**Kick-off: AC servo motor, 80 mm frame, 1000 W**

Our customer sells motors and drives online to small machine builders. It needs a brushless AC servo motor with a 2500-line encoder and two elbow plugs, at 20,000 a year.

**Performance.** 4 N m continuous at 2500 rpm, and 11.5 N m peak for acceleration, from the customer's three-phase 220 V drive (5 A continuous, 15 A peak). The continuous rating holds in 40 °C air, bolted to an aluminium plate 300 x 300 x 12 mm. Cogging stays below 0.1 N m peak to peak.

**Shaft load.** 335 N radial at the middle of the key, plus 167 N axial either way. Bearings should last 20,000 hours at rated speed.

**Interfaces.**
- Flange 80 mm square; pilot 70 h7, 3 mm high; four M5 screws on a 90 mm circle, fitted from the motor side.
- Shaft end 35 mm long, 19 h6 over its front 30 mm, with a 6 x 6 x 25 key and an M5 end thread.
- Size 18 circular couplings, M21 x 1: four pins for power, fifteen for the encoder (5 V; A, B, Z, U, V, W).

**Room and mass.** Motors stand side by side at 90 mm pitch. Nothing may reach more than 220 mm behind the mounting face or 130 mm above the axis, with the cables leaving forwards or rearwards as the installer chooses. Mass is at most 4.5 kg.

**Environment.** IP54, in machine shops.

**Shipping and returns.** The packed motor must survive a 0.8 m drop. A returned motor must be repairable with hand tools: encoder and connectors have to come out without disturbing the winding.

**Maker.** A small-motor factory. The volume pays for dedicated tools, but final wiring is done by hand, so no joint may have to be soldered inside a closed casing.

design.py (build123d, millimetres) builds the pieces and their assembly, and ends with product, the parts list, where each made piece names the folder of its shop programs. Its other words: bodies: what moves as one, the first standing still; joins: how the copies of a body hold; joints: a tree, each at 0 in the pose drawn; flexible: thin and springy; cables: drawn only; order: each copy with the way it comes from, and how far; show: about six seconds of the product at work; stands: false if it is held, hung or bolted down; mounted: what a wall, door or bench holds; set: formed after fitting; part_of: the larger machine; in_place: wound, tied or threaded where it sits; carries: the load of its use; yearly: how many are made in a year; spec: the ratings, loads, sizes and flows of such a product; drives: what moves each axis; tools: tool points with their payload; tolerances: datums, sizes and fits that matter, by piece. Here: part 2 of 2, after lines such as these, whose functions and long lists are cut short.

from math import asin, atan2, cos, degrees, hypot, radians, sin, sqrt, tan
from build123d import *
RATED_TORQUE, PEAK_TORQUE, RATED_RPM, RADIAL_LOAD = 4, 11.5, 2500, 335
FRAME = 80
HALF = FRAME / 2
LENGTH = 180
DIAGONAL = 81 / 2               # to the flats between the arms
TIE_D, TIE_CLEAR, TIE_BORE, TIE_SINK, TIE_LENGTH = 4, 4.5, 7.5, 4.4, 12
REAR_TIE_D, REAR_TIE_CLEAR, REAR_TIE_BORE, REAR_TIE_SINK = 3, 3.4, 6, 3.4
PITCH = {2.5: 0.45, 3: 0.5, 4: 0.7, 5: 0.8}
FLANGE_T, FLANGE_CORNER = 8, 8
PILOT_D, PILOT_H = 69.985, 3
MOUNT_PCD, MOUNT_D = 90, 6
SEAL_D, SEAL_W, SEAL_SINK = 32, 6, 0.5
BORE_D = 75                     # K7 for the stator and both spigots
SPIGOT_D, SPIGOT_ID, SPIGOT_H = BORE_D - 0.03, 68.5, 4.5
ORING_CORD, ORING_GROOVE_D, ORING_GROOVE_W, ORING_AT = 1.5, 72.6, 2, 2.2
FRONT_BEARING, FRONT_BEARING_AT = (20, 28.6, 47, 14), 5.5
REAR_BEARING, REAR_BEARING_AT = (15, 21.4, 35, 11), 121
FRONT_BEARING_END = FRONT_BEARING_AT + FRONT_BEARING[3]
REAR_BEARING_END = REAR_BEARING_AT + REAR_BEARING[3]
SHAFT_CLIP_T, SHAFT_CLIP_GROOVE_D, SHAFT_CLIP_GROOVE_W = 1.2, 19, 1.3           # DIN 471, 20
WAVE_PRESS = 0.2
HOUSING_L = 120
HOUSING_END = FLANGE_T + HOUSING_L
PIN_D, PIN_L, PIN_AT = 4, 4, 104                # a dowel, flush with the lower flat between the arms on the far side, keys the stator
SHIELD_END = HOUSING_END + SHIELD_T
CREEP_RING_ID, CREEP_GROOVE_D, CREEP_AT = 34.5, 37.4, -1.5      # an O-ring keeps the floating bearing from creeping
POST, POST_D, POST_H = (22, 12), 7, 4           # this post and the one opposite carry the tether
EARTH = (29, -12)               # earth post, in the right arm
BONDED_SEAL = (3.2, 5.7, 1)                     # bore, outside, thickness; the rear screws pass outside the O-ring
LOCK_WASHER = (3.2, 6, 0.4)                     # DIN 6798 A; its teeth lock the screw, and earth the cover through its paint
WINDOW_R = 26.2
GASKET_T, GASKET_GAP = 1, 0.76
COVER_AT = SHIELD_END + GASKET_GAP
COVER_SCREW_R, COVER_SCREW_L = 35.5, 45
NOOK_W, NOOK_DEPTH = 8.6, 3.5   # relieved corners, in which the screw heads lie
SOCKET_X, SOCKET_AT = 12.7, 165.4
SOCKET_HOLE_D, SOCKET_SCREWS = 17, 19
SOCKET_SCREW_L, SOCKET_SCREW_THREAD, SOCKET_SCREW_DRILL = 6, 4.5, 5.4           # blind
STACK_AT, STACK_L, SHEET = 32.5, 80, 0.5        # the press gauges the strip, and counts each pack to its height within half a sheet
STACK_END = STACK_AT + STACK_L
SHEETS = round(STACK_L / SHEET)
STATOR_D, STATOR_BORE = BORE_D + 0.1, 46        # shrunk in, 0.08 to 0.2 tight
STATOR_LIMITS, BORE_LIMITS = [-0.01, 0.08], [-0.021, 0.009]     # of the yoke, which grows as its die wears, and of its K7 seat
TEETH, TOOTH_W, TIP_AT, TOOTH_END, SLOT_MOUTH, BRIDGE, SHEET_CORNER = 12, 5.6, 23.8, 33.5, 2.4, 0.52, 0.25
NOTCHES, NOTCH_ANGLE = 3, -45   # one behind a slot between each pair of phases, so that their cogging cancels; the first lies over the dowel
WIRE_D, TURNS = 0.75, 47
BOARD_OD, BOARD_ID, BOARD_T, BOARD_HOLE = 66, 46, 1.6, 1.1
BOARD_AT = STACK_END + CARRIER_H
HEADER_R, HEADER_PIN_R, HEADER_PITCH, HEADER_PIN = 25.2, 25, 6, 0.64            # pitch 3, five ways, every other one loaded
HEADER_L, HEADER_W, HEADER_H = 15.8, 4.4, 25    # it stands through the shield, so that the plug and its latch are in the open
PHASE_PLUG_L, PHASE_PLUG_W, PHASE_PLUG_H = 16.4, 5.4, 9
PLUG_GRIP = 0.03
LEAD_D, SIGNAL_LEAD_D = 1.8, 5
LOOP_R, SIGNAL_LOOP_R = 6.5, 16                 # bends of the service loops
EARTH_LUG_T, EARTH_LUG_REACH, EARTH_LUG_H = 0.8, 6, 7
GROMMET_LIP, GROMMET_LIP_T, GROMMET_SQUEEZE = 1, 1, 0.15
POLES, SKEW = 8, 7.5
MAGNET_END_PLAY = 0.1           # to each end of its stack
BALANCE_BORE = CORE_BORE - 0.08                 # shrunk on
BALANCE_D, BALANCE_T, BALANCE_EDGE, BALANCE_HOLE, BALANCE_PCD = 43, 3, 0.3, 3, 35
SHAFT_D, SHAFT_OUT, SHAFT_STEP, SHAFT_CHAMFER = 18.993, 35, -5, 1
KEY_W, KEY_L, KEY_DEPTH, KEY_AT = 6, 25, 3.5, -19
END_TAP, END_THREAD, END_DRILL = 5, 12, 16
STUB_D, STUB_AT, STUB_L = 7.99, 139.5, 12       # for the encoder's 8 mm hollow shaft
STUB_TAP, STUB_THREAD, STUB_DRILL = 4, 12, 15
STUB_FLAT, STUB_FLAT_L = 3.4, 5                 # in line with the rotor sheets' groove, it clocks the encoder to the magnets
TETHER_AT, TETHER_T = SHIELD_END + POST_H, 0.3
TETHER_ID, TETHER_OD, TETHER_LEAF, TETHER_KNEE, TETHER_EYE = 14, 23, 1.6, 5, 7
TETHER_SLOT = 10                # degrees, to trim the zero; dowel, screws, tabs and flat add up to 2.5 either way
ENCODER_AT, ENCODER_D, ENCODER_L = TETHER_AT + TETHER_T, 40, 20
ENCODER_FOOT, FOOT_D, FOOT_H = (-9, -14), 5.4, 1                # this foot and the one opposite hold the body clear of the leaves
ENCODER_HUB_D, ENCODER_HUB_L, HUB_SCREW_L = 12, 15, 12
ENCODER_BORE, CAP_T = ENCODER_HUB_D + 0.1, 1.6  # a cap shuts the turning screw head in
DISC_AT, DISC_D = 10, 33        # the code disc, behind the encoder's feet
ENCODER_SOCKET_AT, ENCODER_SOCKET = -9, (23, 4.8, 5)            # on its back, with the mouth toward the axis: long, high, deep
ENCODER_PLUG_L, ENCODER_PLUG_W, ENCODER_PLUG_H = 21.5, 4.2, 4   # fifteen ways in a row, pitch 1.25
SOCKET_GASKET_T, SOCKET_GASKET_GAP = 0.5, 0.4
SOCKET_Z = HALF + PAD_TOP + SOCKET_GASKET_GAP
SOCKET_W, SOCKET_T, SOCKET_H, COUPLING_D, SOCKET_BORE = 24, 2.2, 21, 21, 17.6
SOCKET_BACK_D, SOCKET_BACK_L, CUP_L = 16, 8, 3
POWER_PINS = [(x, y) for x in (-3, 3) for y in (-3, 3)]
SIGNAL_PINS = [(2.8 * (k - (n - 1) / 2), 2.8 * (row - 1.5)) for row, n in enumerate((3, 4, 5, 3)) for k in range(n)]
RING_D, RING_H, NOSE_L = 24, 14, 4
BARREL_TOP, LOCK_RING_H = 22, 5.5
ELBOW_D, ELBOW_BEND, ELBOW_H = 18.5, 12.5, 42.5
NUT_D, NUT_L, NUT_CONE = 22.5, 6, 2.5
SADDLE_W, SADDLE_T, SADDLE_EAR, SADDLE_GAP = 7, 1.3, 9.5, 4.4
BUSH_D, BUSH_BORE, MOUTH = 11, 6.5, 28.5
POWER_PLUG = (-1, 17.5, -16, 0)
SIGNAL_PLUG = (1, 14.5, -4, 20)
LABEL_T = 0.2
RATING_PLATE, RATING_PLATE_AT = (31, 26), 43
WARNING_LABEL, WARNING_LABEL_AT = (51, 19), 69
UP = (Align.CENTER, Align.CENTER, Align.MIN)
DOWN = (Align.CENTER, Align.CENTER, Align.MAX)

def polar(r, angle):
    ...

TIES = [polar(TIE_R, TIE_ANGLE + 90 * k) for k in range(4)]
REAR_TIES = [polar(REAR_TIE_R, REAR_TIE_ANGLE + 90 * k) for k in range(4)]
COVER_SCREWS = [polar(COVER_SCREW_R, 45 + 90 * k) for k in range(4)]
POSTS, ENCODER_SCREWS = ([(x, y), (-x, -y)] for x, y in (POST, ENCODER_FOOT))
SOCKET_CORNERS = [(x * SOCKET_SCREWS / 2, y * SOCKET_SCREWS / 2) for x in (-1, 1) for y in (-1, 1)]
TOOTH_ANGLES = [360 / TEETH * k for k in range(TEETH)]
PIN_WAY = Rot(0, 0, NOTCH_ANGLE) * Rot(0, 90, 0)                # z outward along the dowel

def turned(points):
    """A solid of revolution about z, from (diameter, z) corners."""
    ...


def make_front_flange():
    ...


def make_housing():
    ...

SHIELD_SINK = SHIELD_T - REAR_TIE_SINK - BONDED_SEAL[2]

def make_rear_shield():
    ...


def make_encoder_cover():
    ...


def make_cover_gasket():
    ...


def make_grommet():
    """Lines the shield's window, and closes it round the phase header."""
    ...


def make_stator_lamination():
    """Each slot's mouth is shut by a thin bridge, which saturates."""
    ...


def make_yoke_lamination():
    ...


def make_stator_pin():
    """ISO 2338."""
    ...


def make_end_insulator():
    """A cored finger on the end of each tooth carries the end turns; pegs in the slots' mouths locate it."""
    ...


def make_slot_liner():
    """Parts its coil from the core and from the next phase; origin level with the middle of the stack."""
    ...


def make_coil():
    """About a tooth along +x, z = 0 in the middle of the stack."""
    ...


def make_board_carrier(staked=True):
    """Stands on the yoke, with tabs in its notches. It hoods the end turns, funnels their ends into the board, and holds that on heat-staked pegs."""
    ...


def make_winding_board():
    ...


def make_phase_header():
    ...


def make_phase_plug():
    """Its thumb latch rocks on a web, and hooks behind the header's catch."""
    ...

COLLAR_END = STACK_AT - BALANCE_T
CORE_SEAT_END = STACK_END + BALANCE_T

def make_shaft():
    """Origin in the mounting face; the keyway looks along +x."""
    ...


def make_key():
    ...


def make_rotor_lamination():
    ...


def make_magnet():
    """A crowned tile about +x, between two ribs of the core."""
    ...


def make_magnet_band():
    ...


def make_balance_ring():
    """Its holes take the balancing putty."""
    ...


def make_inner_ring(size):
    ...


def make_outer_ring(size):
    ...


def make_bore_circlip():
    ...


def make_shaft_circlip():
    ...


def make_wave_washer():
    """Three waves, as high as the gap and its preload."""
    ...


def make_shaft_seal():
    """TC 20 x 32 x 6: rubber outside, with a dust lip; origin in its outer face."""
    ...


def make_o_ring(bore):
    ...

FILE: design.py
# ---- Encoder

def tether_outline():
    """Two crossed pairs of leaves on a floating bar. Those to the posts give along x, those to the encoder along y, and all along the axis.

    Torque only stretches them: 700 N m/rad about the axis, against 30 to 80 N/mm across it.
    """
    knee, reach, angle = (POST[0], ENCODER_FOOT[1]), hypot(*POST), degrees(atan2(POST[1], POST[0]))
    root, rim = knee[0] - TETHER_KNEE, TETHER_OD / 2
    slot = Edge.make_circle(reach, start_angle=angle - TETHER_SLOT / 2, end_angle=angle + TETHER_SLOT / 2)
    with BuildSketch(mode=Mode.PRIVATE) as half:
        Polygon((0, -rim), (root, -rim), (root, knee[1]), knee, (knee[0], -rim), polar(rim, 35), align=None)
        with Locations(knee):
            Circle(TETHER_LEAF / 2)
            Rectangle(TETHER_LEAF, POST[1] - knee[1], align=(Align.CENTER, Align.MIN))
            Rectangle(knee[0] - ENCODER_FOOT[0], TETHER_LEAF, align=(Align.MAX, Align.CENTER))
        SlotArc(slot, TETHER_EYE)
        SlotArc(slot, 3.4, mode=Mode.SUBTRACT)
        with Locations(ENCODER_FOOT):
            Circle(FOOT_D / 2)
            Circle(1.3, mode=Mode.SUBTRACT)
    with BuildSketch(mode=Mode.PRIVATE) as outline:
        Circle(TETHER_OD / 2)
        with PolarLocations(0, 2):
            add(half.sketch)
        Circle(TETHER_ID / 2, mode=Mode.SUBTRACT)
        # the leaves' roots
        fillet([v for v in outline.face().outer_wire().vertices()
                if abs(abs(v.X) - root) < 0.001 or any(abs(abs(abs(a) - abs(b)) - TETHER_LEAF / 2) < 0.001 for a, b in zip((v.X, v.Y), knee))], 0.4)
    return outline.sketch


def make_encoder_tether():
    with BuildPart() as tether:
        extrude(tether_outline(), TETHER_T, dir=(0, 0, 1))
    return tether.part


ENCODER_MOUTH = Plane((ENCODER_SOCKET_AT, 0, ENCODER_L + ENCODER_SOCKET[1] / 2), x_dir=(0, 1, 0), z_dir=(1, 0, 0)).location


def make_encoder_body():
    bore = ENCODER_BORE
    with BuildPart() as body:
        add(turned([(bore, FOOT_H), (ENCODER_D, FOOT_H), (ENCODER_D, 7), (ENCODER_D - 1, 7), (ENCODER_D - 1, ENCODER_L - 1), (ENCODER_D - 3, ENCODER_L), (bore, ENCODER_L),
                    (bore, DISC_AT + 1.5), (DISC_D + 1, DISC_AT + 1.5), (DISC_D + 1, DISC_AT - 0.5), (bore, DISC_AT - 0.5)]))
        with Locations(*ENCODER_SCREWS):
            Cylinder(FOOT_D / 2, FOOT_H, align=UP)
            Cylinder(1.25, 6, align=UP, mode=Mode.SUBTRACT)
        with Locations(ENCODER_MOUTH):
            Box(*ENCODER_SOCKET, align=DOWN)
            add(encoder_tongue(), mode=Mode.SUBTRACT)
    return body.part


def make_encoder_hub():
    """Origin in the face that is drawn against the shaft's shoulder. Its maker sets the index and the U V W tracks to the flat in its bore."""
    disc, floor = ENCODER_AT - STUB_AT + DISC_AT, STUB_L + 0.5
    with BuildPart() as hub:
        add(turned([(8.6, 0), (ENCODER_HUB_D, 0), (ENCODER_HUB_D, disc), (DISC_D, disc), (DISC_D, disc + 1), (ENCODER_HUB_D, disc + 1),
                    (ENCODER_HUB_D, ENCODER_HUB_L), (4.5, ENCODER_HUB_L), (4.5, floor), (8, floor), (8, 0.3)]))
        with Locations((STUB_FLAT + 0.02, 0, floor)):
            Box(1, 5, STUB_FLAT_L, align=(Align.MIN, Align.CENTER, Align.MAX))
    return hub.part


def make_encoder_cap():
    """Flush with the encoder's back; a slot takes a blade to lever it out."""
    with BuildPart() as cap:
        Cylinder(ENCODER_BORE / 2 + GROMMET_SQUEEZE, CAP_T, align=DOWN)
        chamfer(cap.edges().sort_by(Axis.Z)[0], 0.3)
        Box(4, 1, CAP_T / 2, align=DOWN, mode=Mode.SUBTRACT)
    return cap.part


def encoder_tongue(grip=0.0):
    with BuildPart(mode=Mode.PRIVATE) as tongue:
        Box(ENCODER_PLUG_L - 1.5 + 2 * grip, ENCODER_PLUG_W - 1.5 + 2 * grip, 4, align=DOWN)
        with Locations((2, ENCODER_PLUG_W / 2 - 0.75)):
            Box(2, 1, 4, align=DOWN)
    return tongue.part


def make_encoder_plug():
    with BuildPart() as plug:
        Box(ENCODER_PLUG_L, ENCODER_PLUG_W, ENCODER_PLUG_H, align=UP)
        add(encoder_tongue(PLUG_GRIP))
    return plug.part


def make_earth_lug():
    """A ring terminal for M3, with its barrel bent up."""
    with BuildPart() as lug:
        with BuildSketch():
            Circle(3)
            with Locations((0, EARTH_LUG_REACH / 2)):
                Rectangle(3.2, EARTH_LUG_REACH)
            Circle(1.6, mode=Mode.SUBTRACT)
        extrude(amount=EARTH_LUG_T)
        with Locations((0, EARTH_LUG_REACH)):
            Cylinder(1.7, EARTH_LUG_H, align=UP)
    return lug.part


# ---- Connectors; z up

def socket_flange(bore, holes):
    with BuildSketch(mode=Mode.PRIVATE) as outline:
        RectangleRounded(SOCKET_W, SOCKET_W, 2)
        if bore:
            Circle(bore / 2, mode=Mode.SUBTRACT)
        with Locations(*SOCKET_CORNERS):
            Circle(holes / 2, mode=Mode.SUBTRACT)
    return outline.sketch


def make_socket_gasket():
    with BuildPart() as gasket:
        extrude(socket_flange(SOCKET_HOLE_D, 2.7), SOCKET_GASKET_T, dir=(0, 0, 1))
    return gasket.part


def make_socket(pins, pin_d, plug):
    """Origin under its flange. The plug's nose bottoms on the insert."""
    floor, threads = plug[1] - NOSE_L, range(5, int(plug[1]))
    crests = [p for z in threads for p in ((COUPLING_D, z + 0.1), (COUPLING_D - 1, z + 0.5), (COUPLING_D, z + 0.9))]
    with BuildPart() as socket:
        extrude(socket_flange(0, 2.7), SOCKET_T, dir=(0, 0, 1))
        add(turned([(0, -SOCKET_BACK_L), (SOCKET_BACK_D, -SOCKET_BACK_L), (SOCKET_BACK_D, 1), (COUPLING_D, 1), *crests, (COUPLING_D, SOCKET_H - 0.5),
                    (COUPLING_D - 1, SOCKET_H), (SOCKET_BORE, SOCKET_H), (SOCKET_BORE, floor), (0, floor)]))
        with Locations((0, SOCKET_BORE / 2, floor)):
            Box(2, 2, SOCKET_H - floor - 0.5, align=UP)
        with Locations(*[(x, y, floor) for x, y in pins]):
            Cylinder(pin_d / 2, 6, align=UP)
        with Locations(*[(x, y, -SOCKET_BACK_L) for x, y in pins]):
            Cylinder(pin_d / 2 + 0.3, CUP_L, align=DOWN)
    return socket.part


def make_plug_barrel(pins, pin_d):
    """Shell and insert; origin level with the coupling ring's mouth."""
    with BuildPart() as barrel:
        nose = SOCKET_BORE - 0.1
        add(turned([(0, -NOSE_L), (nose - 1, -NOSE_L), (nose, 0.5 - NOSE_L), (nose, 9), (20.5, 9), (20.5, RING_H - 2), (18, RING_H - 2), (18, RING_H + 0.3),
                    (RING_D - 0.6, RING_H + 0.3), (RING_D, RING_H + 0.6), (RING_D, BARREL_TOP - 1.6), (RING_D - 1.2, BARREL_TOP - 1), (21.5, BARREL_TOP - 1),
                    (21.5, BARREL_TOP), (15, BARREL_TOP), (15, 9), (0, 9)]))
        with Locations((0, nose / 2, -NOSE_L)):
            Box(2.2, 2.1, 12, align=UP, mode=Mode.SUBTRACT)
        with Locations(*[(x, y, -NOSE_L) for x, y in pins]):
            Cylinder(pin_d / 2, 7, align=UP, mode=Mode.SUBTRACT)
        # spanner flats
        with Locations((0, -RING_D / 2, RING_H), (0, RING_D / 2, RING_H)):
            Box(RING_D, 1, BARREL_TOP - RING_H - 1, align=UP, mode=Mode.SUBTRACT)
    return barrel.part


def knurled(height, count):
    with BuildPart(mode=Mode.PRIVATE) as ring:
        with BuildSketch():
            Polygon(*[polar(RING_D / 2 - 0.35 * (k % 2), 180 / count * k) for k in range(2 * count)], align=None)
        extrude(amount=height)
    return ring.part


def make_coupling_ring():
    with BuildPart() as ring:
        add(knurled(RING_H, 60))
        Cylinder(COUPLING_D / 2, RING_H - 2, align=UP, mode=Mode.SUBTRACT)
        Cylinder(9.1, RING_H, align=UP, mode=Mode.SUBTRACT)
    return ring.part


def make_lock_ring():
    with BuildPart() as ring:
        add(knurled(LOCK_RING_H, 48))
        Cylinder(ELBOW_D / 2, LOCK_RING_H, align=UP, mode=Mode.SUBTRACT)
    return ring.part


def make_plug_elbow():
    """Origin as the barrel's; its mouth looks along -y."""
    bend = ELBOW_H - ELBOW_BEND
    with BuildPart() as elbow:
        with BuildSketch(Plane.XY.offset(bend)) as tube:
            Circle(ELBOW_D / 2)
            Circle(ELBOW_D / 2 - 2, mode=Mode.SUBTRACT)
        revolve(axis=Axis((0, -ELBOW_BEND, bend), (1, 0, 0)), revolution_arc=90)
        extrude(tube.sketch, BARREL_TOP - bend)
        extrude(elbow.faces().filter_by(Axis.Y).sort_by(Axis.Y)[0], NUT_L - 1)
    return elbow.part


# The cable clamp is built along z, from the elbow's shoulder to the mouth; its ears lie along y.
SADDLE_AT = NUT_L + NUT_CONE
CLAMP_SCREW_AT = SADDLE_AT + SADDLE_W / 2


def make_clamp_nut():
    with BuildPart() as nut:
        add(turned([(ELBOW_D, 0), (NUT_D - 1, 0), (NUT_D, 0.5), (NUT_D, NUT_L), (16, SADDLE_AT), (BUSH_D, SADDLE_AT), (BUSH_D, NUT_L - 1), (ELBOW_D, NUT_L - 1)]))
        with BuildSketch(Plane.YZ):
            with Locations(*[(side * SADDLE_EAR, NUT_L - 1) for side in (-1, 1)]):
                Rectangle(4, CLAMP_SCREW_AT - NUT_L + 1, align=(Align.CENTER, Align.MIN))
            with Locations(*[(side * SADDLE_EAR, CLAMP_SCREW_AT) for side in (-1, 1)]):
                RectangleRounded(5.6, SADDLE_W, 2)
                Circle(1.25, mode=Mode.SUBTRACT)
        extrude(amount=1.5, both=True)
    return nut.part


def make_clamp_saddle():
    """Lies on +x of the bush."""
    reach = SADDLE_EAR + 3
    with BuildPart() as saddle:
        with BuildSketch(Plane.YZ.offset(SADDLE_GAP / 2)):
            with Locations((0, CLAMP_SCREW_AT)):
                RectangleRounded(2 * reach, SADDLE_W - 0.2, 2.5)
        extrude(amount=BUSH_D)
        with BuildSketch(Plane.XY.offset(SADDLE_AT)):
            with Locations((-4, 0)):
                Circle(BUSH_D / 2 + 4 + SADDLE_T)
            Rectangle(SADDLE_GAP + 2 * SADDLE_T + 1, 2 * reach)
            with Locations((-4, 0)):
                Circle(BUSH_D / 2 + 4, mode=Mode.SUBTRACT)
        extrude(amount=SADDLE_W, mode=Mode.INTERSECT)
        with Locations(*[Pos(0, side * SADDLE_EAR, CLAMP_SCREW_AT) * Rot(0, 90, 0) for side in (-1, 1)]):
            Cylinder(1.25, 2 * BUSH_D, mode=Mode.SUBTRACT)
    return saddle.part


def make_clamp_bush():
    end = MOUTH - ELBOW_BEND
    with BuildPart() as bush:
        add(turned([(BUSH_BORE, NUT_L - 1), (BUSH_D, NUT_L - 1), (BUSH_D, end), (BUSH_BORE, end)]))
        fillet(bush.faces().sort_by(Axis.Z)[-1].edges(), 0.6)
    return bush.part


# ---- Screws and labels

def make_cap_screw(d, length):
    """ISO 4762."""
    head, key = {2.5: (4.5, 2), 3: (5.5, 2.5), 4: (7, 3)}[d]
    with BuildPart() as screw:
        Cylinder(head / 2, d, align=UP)
        chamfer(screw.edges().sort_by(Axis.Z)[-1], d / 10)
        Cylinder(d / 2, length, align=DOWN)
        with BuildSketch(Plane.XY.offset(d)):
            RegularPolygon(key / 2, 6, major_radius=False)
        extrude(amount=-0.55 * d, mode=Mode.SUBTRACT)
    return screw.part


def make_pan_screw(d, length):
    """ISO 7045."""
    head, height = {2.5: (5, 2.1), 3: (5.6, 2.4)}[d]
    with BuildPart() as screw:
        Cylinder(head / 2, height, align=UP)
        fillet(screw.edges().sort_by(Axis.Z)[-1], height / 2)
        Cylinder(d / 2, length, align=DOWN)
        with BuildSketch(Plane.XY.offset(height)):
            Rectangle(d, d / 4)
            Rectangle(d / 4, d)
        extrude(amount=-height / 2, mode=Mode.SUBTRACT)
    return screw.part


def make_bonded_seal():
    bore, outside, thickness = BONDED_SEAL
    with BuildPart() as seal:
        Cylinder(outside / 2, thickness, align=UP)
        Cylinder(bore / 2, thickness, align=UP, mode=Mode.SUBTRACT)
    return seal.part


def make_lock_washer():
    """With its teeth pressed flat."""
    bore, outside, thickness = LOCK_WASHER
    with BuildPart() as washer:
        with BuildSketch():
            Circle(outside / 2)
            Circle(bore / 2, mode=Mode.SUBTRACT)
            with PolarLocations(outside / 2, 9):
                Rectangle(1.4, 0.3, mode=Mode.SUBTRACT)
        extrude(amount=thickness)
    return washer.part


def make_label(size):
    with BuildPart() as label:
        with BuildSketch():
            RectangleRounded(*size, 0.5)
        extrude(amount=LABEL_T)
    return label.part


def make_rating_plate():
    return make_label(RATING_PLATE)


def make_warning_label():
    return make_label(WARNING_LABEL)


# ---- Places

def at(station, x=0.0, y=0.0, turn=0.0):
    """On the motor's axis, z rearward."""
    return Plane(origin=(0, station, HALF), x_dir=(-1, 0, 0), z_dir=(0, 1, 0)).location * Pos(x, y) * Rot(0, 0, turn)


FORWARD = Rot(0, 180, 0)


def on_pad(plug, z=0.0):
    return Pos(plug[0] * SOCKET_X, SOCKET_AT, SOCKET_Z + z)


def on_plug(plug):
    return on_pad(plug, plug[1])


def on_elbow(plug):
    return on_plug(plug) * Rot(0, 0, plug[2])


def on_clamp(plug):
    return on_elbow(plug) * Pos(0, -ELBOW_BEND, ELBOW_H) * Rot(90, 0, 0) * Rot(0, 0, plug[3])


def clamp_screw_place(plug, ear, side):
    return on_clamp(plug) * Pos(side * (SADDLE_GAP / 2 + SADDLE_T + 2.5), ear * SADDLE_EAR, CLAMP_SCREW_AT) * Rot(0, 90 * side, 0)


PLUGS = (POWER_PLUG, SIGNAL_PLUG)
ROW_PLACES, ROW_TURNS = (Location(), Pos(0, 0, SHEET) * Rot(180, 0, 0)), (SKEW / 2, -SKEW / 2)
MAGNET_PLACES = [(STACK_AT + row * STACK_L / 2 + MAGNET_END_PLAY, turn + 360 / POLES * k) for row, turn in enumerate(ROW_TURNS) for k in range(POLES)]

if __name__ == "__main__":
    stator_sheet, rotor_sheet, insulator, liner, coil = make_stator_lamination(), make_rotor_lamination(), make_end_insulator(), make_slot_liner(), make_coil()
    yoke_sheet, rear_screw = make_yoke_lamination(), make_cap_screw(REAR_TIE_D, TIE_LENGTH)
    magnet, balance_ring, o_ring, socket_gasket = make_magnet(), make_balance_ring(), make_o_ring(BORE_D - 2 * ORING_CORD), make_socket_gasket()
    coupling_ring, lock_ring, elbow, clamp_nut = make_coupling_ring(), make_lock_ring(), make_plug_elbow(), make_clamp_nut()
    saddle, bush, clamp_screw = make_clamp_saddle(), make_clamp_bush(), make_pan_screw(2.5, 12)
    tie_screw, cover_screw, socket_screw = make_cap_screw(TIE_D, TIE_LENGTH), make_cap_screw(3, COVER_SCREW_L), make_cap_screw(2.5, SOCKET_SCREW_L)
    post_screw, tether_screw, bonded_seal, lock_washer = make_pan_screw(3, 6), make_pan_screw(2.5, 5), make_bonded_seal(), make_lock_washer()
    assembly = Compound(children=[
        at(FLANGE_T) * make_housing(),  # Housing-1
        at(0) * make_front_flange(),  # Front flange-1
        at(HOUSING_END) * make_rear_shield(),  # Rear shield-1
        at(COVER_AT) * make_encoder_cover(),  # Encoder cover-1
        at(SHIELD_END - (GASKET_T - GASKET_GAP) / 2) * make_cover_gasket(),  # Cover gasket-1
        *[at(station) * o_ring for station in (FLANGE_T + ORING_AT, HOUSING_END - ORING_AT)],  # O-ring
        *[at(TIE_SINK, *p) * FORWARD * tie_screw for p in TIES],  # Front screw
        *[at(HOUSING_END + SHIELD_SINK, *p) * bonded_seal for p in REAR_TIES],  # Bonded seal
        *[at(SHIELD_END - REAR_TIE_SINK, *p) * rear_screw for p in REAR_TIES],  # Rear screw
        *[place * lock_washer for place in (*[at(LENGTH - NOOK_DEPTH, *p) for p in COVER_SCREWS], at(TETHER_AT + EARTH_LUG_T, *EARTH))],  # Lock washer
        *[at(LENGTH - NOOK_DEPTH + LOCK_WASHER[2], *p) * cover_screw for p in COVER_SCREWS],  # Cover screw
        *[at(STACK_AT + SHEET * k) * stator_sheet for k in range(SHEETS)],  # Stator lamination
        *[at(STACK_AT + SHEET * k) * yoke_sheet for k in range(SHEETS)],  # Yoke lamination
        at(PIN_AT) * PIN_WAY * Pos(0, 0, DIAGONAL - PIN_L) * make_stator_pin(),  # Stator pin-1
        *[place * insulator for place in (at(STACK_AT) * FORWARD, at(STACK_END))],  # End insulator
        *[at(STACK_AT + STACK_L / 2, turn=a) * Rot(over, 0, 0) * liner for a in TOOTH_ANGLES for over in (0, 180)],  # Slot liner
        *[at(STACK_AT + STACK_L / 2, turn=a) * coil for a in TOOTH_ANGLES],  # Coil
        at(STACK_END) * make_board_carrier(),  # Board carrier-1
        at(BOARD_AT) * make_winding_board(),  # Winding board-1
        at(BOARD_AT + BOARD_T, 0, HEADER_R) * make_phase_header(),  # Phase header-1
        at(BOARD_AT + BOARD_T + HEADER_H, 0, HEADER_R) * make_phase_plug(),  # Phase plug-1
        at(SHIELD_END, 0, WINDOW_R) * make_grommet(),  # Grommet-1
        at(0) * make_shaft(),  # Shaft-1
        at(KEY_AT, round(SHAFT_D) / 2 - KEY_DEPTH) * make_key(),  # Key-1
        *[at(STACK_AT + SHEET * k) * ROW_PLACES[2 * k // SHEETS] * rotor_sheet for k in range(SHEETS)],  # Rotor lamination
        *[at(station, turn=a) * magnet for station, a in MAGNET_PLACES],  # Magnet
        at(STACK_AT) * make_magnet_band(),  # Magnet band-1
        *[place * balance_ring for place in (at(COLLAR_END), at(CORE_SEAT_END) * FORWARD)],  # Balance ring
        at(FRONT_BEARING_AT) * make_inner_ring(FRONT_BEARING),  # Front bearing inner ring-1
        at(FRONT_BEARING_AT) * make_outer_ring(FRONT_BEARING),  # Front bearing outer ring-1
        at(REAR_BEARING_AT) * make_inner_ring(REAR_BEARING),  # Rear bearing inner ring-1
        at(REAR_BEARING_AT) * make_outer_ring(REAR_BEARING),  # Rear bearing outer ring-1
        at(FRONT_BEARING_END) * make_bore_circlip(),  # Bore circlip-1
        at(FRONT_BEARING_AT - SHAFT_CLIP_T) * make_shaft_circlip(),  # Shaft circlip-1
        at(REAR_BEARING_END - WAVE_PRESS) * make_wave_washer(),  # Wave washer-1
        at(HOUSING_END + CREEP_AT) * make_o_ring(CREEP_RING_ID),  # Anti-creep ring-1
        at(SEAL_SINK - PILOT_H) * make_shaft_seal(),  # Shaft seal-1
        at(TETHER_AT) * make_encoder_tether(),  # Encoder tether-1
        at(ENCODER_AT) * make_encoder_body(),  # Encoder body-1
        at(STUB_AT) * make_encoder_hub(),  # Encoder hub-1
        at(STUB_AT + ENCODER_HUB_L) * make_cap_screw(STUB_TAP, HUB_SCREW_L),  # Hub screw-1
        at(ENCODER_AT + ENCODER_L) * make_encoder_cap(),  # Encoder cap-1
        *[at(TETHER_AT, *p) * FORWARD * tether_screw for p in ENCODER_SCREWS],  # Tether screw
        *[at(ENCODER_AT, *p) * post_screw for p in POSTS],  # Post screw
        at(ENCODER_AT) * ENCODER_MOUTH * make_encoder_plug(),  # Encoder plug-1
        at(TETHER_AT, *EARTH) * make_earth_lug(),  # Earth lug-1
        at(TETHER_AT + EARTH_LUG_T + LOCK_WASHER[2], *EARTH) * post_screw,  # Earth screw-1
        *[on_pad(p, -(SOCKET_GASKET_T + SOCKET_GASKET_GAP) / 2) * socket_gasket for p in PLUGS],  # Socket gasket
        on_pad(POWER_PLUG) * make_socket(POWER_PINS, 1.6, POWER_PLUG),  # Power socket-1
        on_pad(SIGNAL_PLUG) * make_socket(SIGNAL_PINS, 1, SIGNAL_PLUG),  # Signal socket-1
        *[on_pad(p, SOCKET_T) * Pos(*c) * socket_screw for p in PLUGS for c in SOCKET_CORNERS],  # Socket screw
        on_plug(POWER_PLUG) * make_plug_barrel(POWER_PINS, 1.6),  # Power plug-1
        on_plug(SIGNAL_PLUG) * make_plug_barrel(SIGNAL_PINS, 1),  # Signal plug-1
        *[on_plug(p) * coupling_ring for p in PLUGS],  # Coupling ring
        *[on_plug(p) * Pos(0, 0, BARREL_TOP) * lock_ring for p in PLUGS],  # Lock ring
        *[on_elbow(p) * elbow for p in PLUGS],  # Plug elbow

        *[on_clamp(p) * clamp_nut for p in PLUGS],  # Clamp nut
        *[on_clamp(p) * Rot(0, 0, a) * saddle for p in PLUGS for a in (0, 180)],  # Clamp saddle
        *[on_clamp(p) * bush for p in PLUGS],  # Clamp bush
        *[clamp_screw_place(*s) * clamp_screw for s in ((POWER_PLUG, 1, 1), (POWER_PLUG, -1, -1), (SIGNAL_PLUG, 1, 1), (SIGNAL_PLUG, -1, 1))],  # Clamp screw
        Pos(0, RATING_PLATE_AT, FRAME) * make_rating_plate(),  # Rating plate-1
        Plane.YZ.location * Pos(WARNING_LABEL_AT, HALF, HALF) * make_warning_label(),  # Warning label-1
    ])


def copies(name, count, first=1):
    return [f"{name}-{k}" for k in range(first, first + count)]


def stacked(sheets):
    return [{"put": sheets[:1]}, *[{"put": [sheet], "from": REAR, "travel": 1} for sheet in sheets[1:]]]


def outward(angle):
    x, y = polar(1, angle)
    return [-x, 0, y]


def world(station, x=0.0, y=0.0):
    return [-x, station, HALF + y]


def cup(plug, x, y):
    return [plug[0] * SOCKET_X + x, SOCKET_AT + y, SOCKET_Z - SOCKET_BACK_L - CUP_L]


def way(*points):
    return [["frame", list(point), direction] for point, direction in points]


def hanging_loop(x, station, bottom, end):
    """Down from above (x, station), round, and up into a solder cup."""
    chord = [end[0] - x, end[1] - station, 0]
    side = bottom + hypot(*chord) / 2
    return [((x, station, side), FLOOR), ((x + chord[0] / 2, station + chord[1] / 2, bottom), chord), ((*end[:2], side), TOP), (end, TOP)]


def phase_lead(k, station, bottom, pin):
    """From the phase plug, over the encoder, into a loop behind it."""
    x, _, z = start = world(PHASE_PLUG_END, k * HEADER_PITCH, HEADER_R)
    return way((start, REAR), ((x, station - LOOP_R, z), REAR), ((x, station, z - LOOP_R), FLOOR), *hanging_loop(x, station, bottom, cup(POWER_PLUG, *pin)))


def earth_lead(station, bottom, pin):
    x, _, z = start = world(TETHER_AT + EARTH_LUG_H, EARTH[0], EARTH[1] + EARTH_LUG_REACH)
    return way((start, REAR), ((x, station - LOOP_R, z + LOOP_R), REAR), ((x, station, z), FLOOR), *hanging_loop(x, station, bottom, cup(POWER_PLUG, *pin)))


def signal_lead():
    """From the encoder's plug, three quarters of a turn behind the encoder, and up to the socket."""
    _, y, z = start = world(ENCODER_AT + ENCODER_MOUTH.position.Z, ENCODER_SOCKET_AT + ENCODER_PLUG_H)
    x, r = -1.5, SIGNAL_LOOP_R
    return way((start, [-1, 0, 0]), ((x, y + 0.2, z), [-1, 0, 0]), ((x - r, y + 1, z - r), FLOOR), ((x, y + 3, z - 2 * r), [1, 0.1, 0]),
               ((x + r, y + 5.5, z - r), TOP), ((x + r, y + 5.5, z + 10), TOP), (cup(SIGNAL_PLUG, 0, 1.4), TOP))


FRONT, REAR, TOP, FLOOR = [0, -1, 0], [0, 1, 0], [0, 0, 1], [0, 0, -1]
STATOR_SHEETS, YOKE_SHEETS, ROTOR_SHEETS = (copies(f"{name} lamination", SHEETS) for name in ("Stator", "Yoke", "Rotor"))
ROTOR_ROWS = ROTOR_SHEETS[:SHEETS // 2], ROTOR_SHEETS[SHEETS // 2:]
COILS, LINERS, MAGNETS = copies("Coil", TEETH), copies("Slot liner", 2 * TEETH), copies("Magnet", 2 * POLES)
REAR_SCREWS, LONG_SCREWS = copies("Rear screw", 4), copies("Cover screw", 4)
ENCODER = "optical incremental encoder 2500 lines with U V W, 5 V 0.15 A, 105 C, 8 mm hollow shaft with flat"
ELBOW_PLUG = "YD18 circular elbow plug with cable clamp"
PHASE_PLUG_END = BOARD_AT + BOARD_T + HEADER_H + PHASE_PLUG_H
COUPLING_THREAD = {"d": COUPLING_D, "pitch": 1}


def plug_parts(k, barrel):
    return [barrel, *[f"{name}-{k}" for name in ("Coupling ring", "Lock ring", "Plug elbow", "Clamp nut", "Clamp bush")],
            *copies("Clamp saddle", 2, 2 * k - 1), *copies("Clamp screw", 2, 2 * k - 1)]


def female(d, start, end):
    return {"male": False, "d": d, "pitch": PITCH[d], "from": list(start), "to": list(end)}


product = {
    "name": "AC servo motor, 80 mm frame, 1000 W",
    "yearly": 20000,
    "pieces": {
        "Housing": {"folder": "housing", "material": "aluminium 6063-T6", "finish": "black paint"},
        "Front flange": {"folder": "front_flange", "material": "aluminium A380", "finish": "aluminium", "inside": "black paint"},
        "Rear shield": {"folder": "rear_shield", "material": "aluminium A380", "finish": "black paint"},
        "Encoder cover": {"folder": "encoder_cover", "material": "aluminium A380", "finish": "black paint"},
        "Cover gasket": {"folder": "cover_gasket", "material": "rubber NBR", "finish": "black rubber"},
        "Grommet": {"folder": "grommet", "material": "rubber NBR", "finish": "black rubber"},
        "Stator lamination": {"folder": "stator_lamination", "material": "electrical steel M400-50A", "finish": "steel"},
        "Yoke lamination": {"folder": "yoke_lamination", "material": "electrical steel M400-50A", "finish": "steel"},
        "Rotor lamination": {"folder": "rotor_lamination", "material": "electrical steel M400-50A", "finish": "steel"},
        "End insulator": {"folder": "end_insulator", "material": "PBT-GF30 V0", "finish": "#e6dfc8 plastic"},
        "Board carrier": {"folder": "board_carrier", "material": "PBT-GF30 V0", "finish": "#e6dfc8 plastic", "set": True},
        # class F DMD slot paper, 155 C: polyester film between resin-filled fleece, named by its film
        "Slot liner": {"folder": "slot_liner", "material": "PET", "finish": "white plastic", "flexible": True},
        "Winding board": {"folder": "winding_board", "material": "FR4", "finish": "green plastic"},
        "Shaft": {"folder": "shaft", "material": "steel C45", "finish": "steel"},
        "Balance ring": {"folder": "balance_ring", "material": "brass C360", "finish": "brass"},
        "Encoder tether": {"folder": "encoder_tether", "material": "stainless spring steel 301", "finish": "stainless steel"},
        "Rating plate": {"folder": "rating_plate", "material": "PET", "finish": "#c8cacc plastic"},
        "Warning label": {"folder": "warning_label", "material": "PET", "finish": "white plastic"},
        "Coil": {"bought": f"self-bonding enamelled copper winding wire {WIRE_D} mm, class F, {TURNS} turns", "material": "copper", "finish": "copper", "grams": 37},
        "Magnet": {"bought": "neodymium arc magnet N42SH, nickel plated", "finish": "nickel", "grams": 11.7},
        "Magnet band": {"bought": "glass-fibre banding tape, resin impregnated", "finish": "#d9c98a plastic", "grams": 4},
        # both bearings are sealed on both sides and greased for life, with C3 play
        "Front bearing inner ring": {"bought": "BEARING 6204", "grams": 31},
        "Front bearing outer ring": {"bought": "BEARING 6204", "grams": 75},
        "Rear bearing inner ring": {"bought": "BEARING 6202", "grams": 13},
        "Rear bearing outer ring": {"bought": "BEARING 6202", "grams": 32},
        "Bore circlip": {"bought": "circlip DIN 472 47 x 1.75", "material": "spring steel", "finish": "blackened steel", "grams": 7, "flexible": True},
        "Shaft circlip": {"bought": "circlip DIN 471 20 x 1.2", "material": "spring steel", "finish": "blackened steel", "grams": 1.3, "flexible": True},
        "Wave washer": {"bought": "wave spring washer for a 35 mm bearing, free height 3, 90 N at 1.5", "material": "spring steel", "finish": "blackened steel", "grams": 1, "flexible": True},
        "Shaft seal": {"bought": "shaft seal TC 20 x 32 x 6 NBR", "material": "rubber NBR", "finish": "black rubber", "grams": 5},
        "O-ring": {"bought": "ORING 72x1.5", "material": "rubber NBR"},
        "Anti-creep ring": {"bought": f"ORING {CREEP_RING_ID}x1.5", "material": "rubber NBR"},
        "Key": {"bought": "parallel key DIN 6885 A 6 x 6 x 25", "material": "steel C45", "finish": "steel", "grams": 6.7},
        "Stator pin": {"bought": f"ISO2338 {PIN_D}x{PIN_L}"},
        "Encoder body": {"bought": ENCODER, "finish": "dark grey plastic", "grams": 55, "threads": [female(2.5, (*p, 0), (*p, 6)) for p in ENCODER_SCREWS]},
        "Encoder hub": {"bought": ENCODER, "finish": "brass", "grams": 12},
        "Encoder cap": {"bought": "rubber dust cap 12 mm, supplied with the encoder", "material": "silicone", "finish": "black rubber", "grams": 0.2},
        "Encoder plug": {"bought": "keyed wire-to-board plug, 15 ways, 1.25 mm", "finish": "white plastic", "grams": 0.5},
        "Phase header": {"bought": "keyed terminal header, elevated 25 mm, 3 mm connector, 3 of 5 ways, LCP 150 C, 600 V 13 A", "finish": "black plastic", "grams": 2.5},
        "Phase plug": {"bought": "keyed latching plug with crimp terminals, 3 mm connector, 3 of 5 ways, 125 C, 600 V 13 A", "finish": "black plastic", "grams": 1},
        "Earth lug": {"bought": "earth ring terminal M3", "material": "copper", "finish": "tin", "grams": 0.7},
        "Socket gasket": {"bought": "flange gasket for a YD18 socket", "material": "rubber NBR", "finish": "black rubber", "grams": 0.2},
        "Power socket": {"bought": "YD18 circular connector, power inlet socket, 4 pins, 500 V 15 A", "finish": "black paint", "grams": 18,
                         "threads": [{"male": True, **COUPLING_THREAD, "from": [0, 0, 5], "to": [0, 0, SOCKET_H]}]},
        "Signal socket": {"bought": "YD18 circular connector, signal and 5 V supply socket, 15 pins, 3 A", "finish": "black paint", "grams": 17,
                          "threads": [{"male": True, **COUPLING_THREAD, "from": [0, 0, 5], "to": [0, 0, SOCKET_H]}]},
        "Power plug": {"bought": ELBOW_PLUG, "finish": "black paint", "grams": 15},
        "Signal plug": {"bought": ELBOW_PLUG, "finish": "black paint", "grams": 15},
        "Coupling ring": {"bought": ELBOW_PLUG, "finish": "black paint", "grams": 6,
                          "threads": [{"male": False, **COUPLING_THREAD, "from": [0, 0, 0], "to": [0, 0, 9]}]},
        "Lock ring": {"bought": ELBOW_PLUG, "finish": "black paint", "grams": 3},
        "Plug elbow": {"bought": ELBOW_PLUG, "finish": "black paint", "grams": 12},
        "Clamp nut": {"bought": ELBOW_PLUG, "finish": "black paint", "grams": 6},
        "Clamp saddle": {"bought": ELBOW_PLUG, "finish": "black paint", "grams": 1.5},
        "Clamp bush": {"bought": ELBOW_PLUG, "material": "rubber NBR", "finish": "black rubber", "grams": 0.8},
        "Clamp screw": {"bought": ELBOW_PLUG, "finish": "blackened steel", "grams": 0.7},
        "Front screw": {"bought": f"ISO4762 M4x{TIE_LENGTH}", "finish": "blackened steel"},
        "Rear screw": {"bought": f"ISO4762 M3x{TIE_LENGTH}", "finish": "blackened steel"},
        "Cover screw": {"bought": f"ISO4762 M3x{COVER_SCREW_L}", "finish": "blackened steel"},
        "Socket screw": {"bought": f"ISO4762 M2.5x{SOCKET_SCREW_L}", "finish": "blackened steel"},
        "Hub screw": {"bought": f"ISO4762 M4x{HUB_SCREW_L}"},
        "Tether screw": {"bought": "ISO7045 M2.5x5"},
        "Post screw": {"bought": "ISO7045 M3x6"},
        "Earth screw": {"bought": "ISO7045 M3x6"},
        "Lock washer": {"bought": "serrated lock washer DIN 6798 A 3.2, captive", "material": "spring steel", "finish": "blackened steel", "grams": 0.06},
        "Bonded seal": {"bought": "bonded sealing washer M3, 3.2 x 5.7 x 1, self-centring", "finish": "zinc steel", "grams": 0.12},
    },
    "bodies": {
        "frame": ["Housing-1"],
        "rotor": ["Shaft-1", "Key-1", *ROTOR_SHEETS, *MAGNETS, "Magnet band-1", *copies("Balance ring", 2), "Front bearing inner ring-1",
                  "Rear bearing inner ring-1", "Shaft circlip-1", "Encoder hub-1", "Hub screw-1"],
    },
    "joins": [
        # the interlocks
        *[[a, b, "press"] for pack in (STATOR_SHEETS, YOKE_SHEETS, *ROTOR_ROWS) for a, b in zip(pack[1:], pack)],
        # yoke and balance rings are shrunk in or on, warm
        *[[sheet, "Housing-1", "press"] for sheet in YOKE_SHEETS], ["Stator pin-1", "Housing-1", "press"],
        *[[sheet, "Shaft-1", "glue"] for sheet in ROTOR_SHEETS],
        *[[ring, "Shaft-1", "press"] for ring in (*copies("Balance ring", 2), "Front bearing inner ring-1", "Rear bearing inner ring-1", "Key-1")],
        *[[magnet, ROTOR_ROWS[k // POLES][SHEETS // 4], "magnet"] for k, magnet in enumerate(MAGNETS)],
        *[["Magnet band-1", magnet, "glue"] for magnet in MAGNETS],
        # the impregnating resin bonds teeth, yoke, insulators, liners, coils and carrier into one
        *[[teeth, yoke, "glue"] for teeth, yoke in zip(STATOR_SHEETS, YOKE_SHEETS)],
        ["End insulator-1", STATOR_SHEETS[0], "glue"], ["End insulator-2", STATOR_SHEETS[-1], "glue"], ["Board carrier-1", YOKE_SHEETS[-1], "glue"],
        *[[liner, COILS[k // 2], "glue"] for k, liner in enumerate(LINERS)],
        ["Board carrier-1", "Winding board-1", "stake"],
        *[[coil, "Winding board-1", "solder"] for coil in COILS],
        ["Phase header-1", "Winding board-1", "solder"], ["Phase plug-1", "Phase header-1", "snap"], ["Encoder plug-1", "Encoder body-1", "press"],
        ["Encoder cap-1", "Encoder body-1", "press"], ["Grommet-1", "Rear shield-1", "press"], ["Shaft seal-1", "Front flange-1", "press"],
        # only the O-ring's squeeze, under which the bearing can still float
        ["Anti-creep ring-1", "Rear bearing outer ring-1", "press"],
        # removable thread-locker, which every other screw without a lock washer has too
        ["Hub screw-1", "Shaft-1", "glue"],
        ["Bore circlip-1", "Front flange-1", "snap"], ["Shaft circlip-1", "Shaft-1", "snap"],
        ["Rating plate-1", "Housing-1", "glue"], ["Warning label-1", "Housing-1", "glue"],
    ],
    "joints": [{"name": "shaft", "type": "hinge", "on": "frame", "moves": "rotor", "at": world(FRONT_BEARING_AT), "axis": REAR}],
    "drives": [{"joint": "shaft", "by": ["Coil-1", "Magnet-1"], "rated": RATED_TORQUE, "peak": PEAK_TORQUE, "speed": 6 * RATED_RPM, "brake": False}],
    # Supply, from the servo drive in its cabinet, which also holds the overload protection and the stop circuit:
    #   three-phase 220 V, 4.2 A rated, 12.6 A peak: power socket U, V, W - three 0.75 mm2 leads - phase plug - header - winding board - twelve coils in star
    #   protective earth: the power socket's fourth pin - green-yellow lead - lug under its own screw on the shield
    #   5 V, 0.15 A, and A, B, Z, U, V, W as pairs: signal socket - screened lead of 15 PTFE cores, 28 AWG - encoder plug - encoder
    # There is no brake, fan or temperature sensor. Nothing that is wired turns.
    # Each lead has a service loop: with it the socket is soldered outside the cover, and the cover comes off far enough to reach plugs and earth screw.
    "cables": [
        {"d": LEAD_D, "finish": "red plastic", "through": phase_lead(1, 167.5, 46, (-3, -3))},
        {"d": LEAD_D, "finish": "yellow plastic", "through": phase_lead(0, 168.5, 46, (3, -3))},
        {"d": LEAD_D, "finish": "blue plastic", "through": phase_lead(-1, 171, 41, (3, 3))},
        {"d": LEAD_D, "finish": "#7fb52a plastic", "through": earth_lead(172, 24, (-3, 3))},
        {"d": SIGNAL_LEAD_D, "finish": "grey plastic", "through": signal_lead()},
    ],
    # the payload is the radial load of a pulley or pinion
    "tools": [{"on": "Shaft-1", "at": world(KEY_AT), "payload_kg": round(RADIAL_LOAD / 9.81)}],
    "carries": [{"on": ["Shaft-1"], "newtons": RADIAL_LOAD}],
    "spec": {"grams": 4000, "size": [FRAME, SHAFT_OUT + LENGTH, None], "volts": 220, "watts": 1000, "ip": 54,
             "mates": [["Front flange-1", f"PCD {MOUNT_PCD}"], ["Shaft-1", f"M{END_TAP}"]],
             "loads": [{"on": "Shaft-1", "newtons": RADIAL_LOAD, "way": [0, 0, -1], "at": world(KEY_AT)},
                       {"on": "Shaft-1", "newtons": RADIAL_LOAD / 2, "way": REAR, "at": world(-SHAFT_OUT)},
                       {"joint": "shaft", "newton_metres": PEAK_TORQUE}]},
    # the shrink fits, which must still grip when the motor is hot
    "tolerances": {
        "Housing": {"features": [{"at": [BORE_D / 2, 0, z], "size": BORE_LIMITS} for z in (SPIGOT_H, HOUSING_L / 2)]},
        "Yoke lamination": {"features": [{"at": [STATOR_D / 2, 0, SHEET / 2], "size": STATOR_LIMITS}]},
        "Balance ring": {"features": [{"at": [BALANCE_BORE / 2, 0, BALANCE_T / 2], "size": "JS7"}]},
    },
    "order": [
        # the packs leave their dies interlocked
        *[{"group": name, "steps": stacked(pack)} for name, pack in zip(("star", "yoke", "front stack", "rear stack"), (STATOR_SHEETS, YOKE_SHEETS, *ROTOR_ROWS))],
        # each coil is wound and baked on a mandrel, and a liner is folded round each of its sides
        *[{"group": f"wrapped {coil}", "steps": [{"put": [coil]}, {"put": LINERS[2 * k:2 * k + 2], "in_place": "wound"}]} for k, coil in enumerate(COILS)],
        {"group": "board", "steps": [
            {"put": ["Winding board-1"]}, {"put": ["Phase header-1"], "from": REAR, "travel": 10}, {"put": ["Board carrier-1"], "from": FRONT, "travel": 10}]},
        {"group": "stator", "steps": [
            {"put": ["@star"]},
            {"put": ["End insulator-1"], "from": FRONT, "travel": 10}, {"put": ["End insulator-2"], "from": REAR, "travel": 10},
            *[{"put": [f"@wrapped {coil}"], "from": outward(a), "travel": 15} for coil, a in zip(COILS, TOOTH_ANGLES)],
            {"put": ["@yoke"], "from": FRONT, "travel": 95},
            {"put": ["@board"], "from": REAR, "travel": 20}]},
        {"group": "shield", "steps": [
            {"put": ["Rear shield-1"]}, {"put": ["O-ring-2"], "from": FRONT, "travel": 15}, {"put": ["Wave washer-1"], "from": FRONT, "travel": 20},
            {"put": ["Anti-creep ring-1"], "from": FRONT, "travel": 10}]},
        {"group": "rotor", "steps": [
            {"put": ["Shaft-1"]}, {"put": ["Balance ring-1"], "from": REAR, "travel": 125},
            {"put": ["@front stack"], "from": REAR, "travel": 120}, {"put": ["@rear stack"], "from": REAR, "travel": 80},
            {"put": ["Balance ring-2"], "from": REAR, "travel": 45},
            *[{"put": [name], "from": [-polar(1, a)[0], 0, polar(1, a)[1]], "travel": 6} for name, (_, a) in zip(MAGNETS, MAGNET_PLACES)],
            {"put": ["Magnet band-1"], "in_place": "wound"},
            {"put": ["Rear bearing inner ring-1", "Rear bearing outer ring-1"], "from": REAR, "travel": 35}]},
        {"group": "front", "steps": [
            {"put": ["Front flange-1"]}, {"put": ["Front bearing inner ring-1", "Front bearing outer ring-1"], "from": REAR, "travel": 25},
            {"put": ["Bore circlip-1"], "from": REAR, "travel": 10}, {"put": ["O-ring-1"], "from": REAR, "travel": 20},
            {"put": ["@rotor"], "from": REAR, "travel": 65},
            {"put": ["Shaft circlip-1"], "from": FRONT, "travel": 45}, {"put": ["Shaft seal-1"], "from": FRONT, "travel": 45}]},
        {"group": "encoder", "steps": [
            {"put": ["Encoder body-1", "Encoder hub-1"]}, {"put": ["Encoder tether-1"], "from": FRONT, "travel": 10},
            {"put": copies("Tether screw", 2), "from": FRONT, "travel": 10}]},
        # washers are captive on their screws
        *[{"group": f"{screw} with washer", "steps": [{"put": [screw]}, {"put": [washer], "from": FRONT, "travel": COVER_SCREW_L + 5}]}
          for screw, washer in zip([*REAR_SCREWS, *LONG_SCREWS, "Earth screw-1"], [*copies("Bonded seal", 4), *copies("Lock washer", 5)])],
        {"put": ["Housing-1"]},
        {"put": ["Stator pin-1"], "from": outward(NOTCH_ANGLE), "travel": 10},
        # the housing is at 180 C; the dowel runs in the notch farthest from the header
        {"put": ["@stator"], "from": REAR, "travel": 110},
        {"put": ["@shield"], "from": REAR, "travel": 35},
        *[{"put": [f"@{screw} with washer"], "from": REAR, "travel": 25} for screw in REAR_SCREWS],
        {"put": ["@front"], "from": FRONT, "travel": 150},
        {"put": copies("Front screw", 4), "from": FRONT, "travel": 25},
        {"put": ["Grommet-1"], "from": REAR, "travel": 20},
        {"put": ["@encoder"], "from": REAR, "travel": 20},
        {"put": ["Hub screw-1"], "from": REAR, "travel": 30},
        # phasing: direct current from U to V holds the rotor, the encoder's body is turned in the slots until its index shows, and the post screws lock it
        {"put": copies("Post screw", 2), "from": REAR, "travel": 30},
        {"put": ["Encoder cap-1"], "from": REAR, "travel": 10},
        {"put": ["Earth lug-1"], "from": REAR, "travel": 25},
        {"put": ["@Earth screw-1 with washer"], "from": REAR, "travel": 30},
        {"put": ["Phase plug-1"], "from": REAR, "travel": 30},
        {"put": ["Encoder plug-1"], "from": [-1, 0, 0], "travel": 60},
        {"put": ["Cover gasket-1"], "from": REAR, "travel": 35},
        {"put": ["Encoder cover-1"], "from": REAR, "travel": 35},
        *[{"put": [f"@{screw} with washer"], "from": REAR, "travel": 55} for screw in LONG_SCREWS],
        {"put": copies("Socket gasket", 2), "from": TOP, "travel": 10},
        # the leads are drawn out through the pads and soldered to the cups
        {"put": ["Power socket-1", "Signal socket-1"], "from": TOP, "travel": 20},
        {"put": copies("Socket screw", 8), "from": TOP, "travel": 30},
        {"put": plug_parts(2, "Signal plug-1"), "from": TOP, "travel": 20},
        {"put": plug_parts(1, "Power plug-1"), "from": TOP, "travel": 20},
        {"put": ["Key-1"], "from": [-1, 0, 0], "travel": 10},
        {"put": ["Rating plate-1"], "from": TOP, "travel": 10},
        {"put": ["Warning label-1"], "from": [1, 0, 0], "travel": 10},
    ],
    "show": [{"move": {"shaft": 180}, "seconds": 1}, {"move": {"shaft": -90}, "seconds": 1}, {"move": {"shaft": 1440}, "seconds": 3, "steady": True}, {"move": {"shaft": 1800}, "seconds": 1}],
    "stands": False, "mounted": ["Front flange-1"], "part_of": "servo axis of a machine, with its fused servo drive",
}
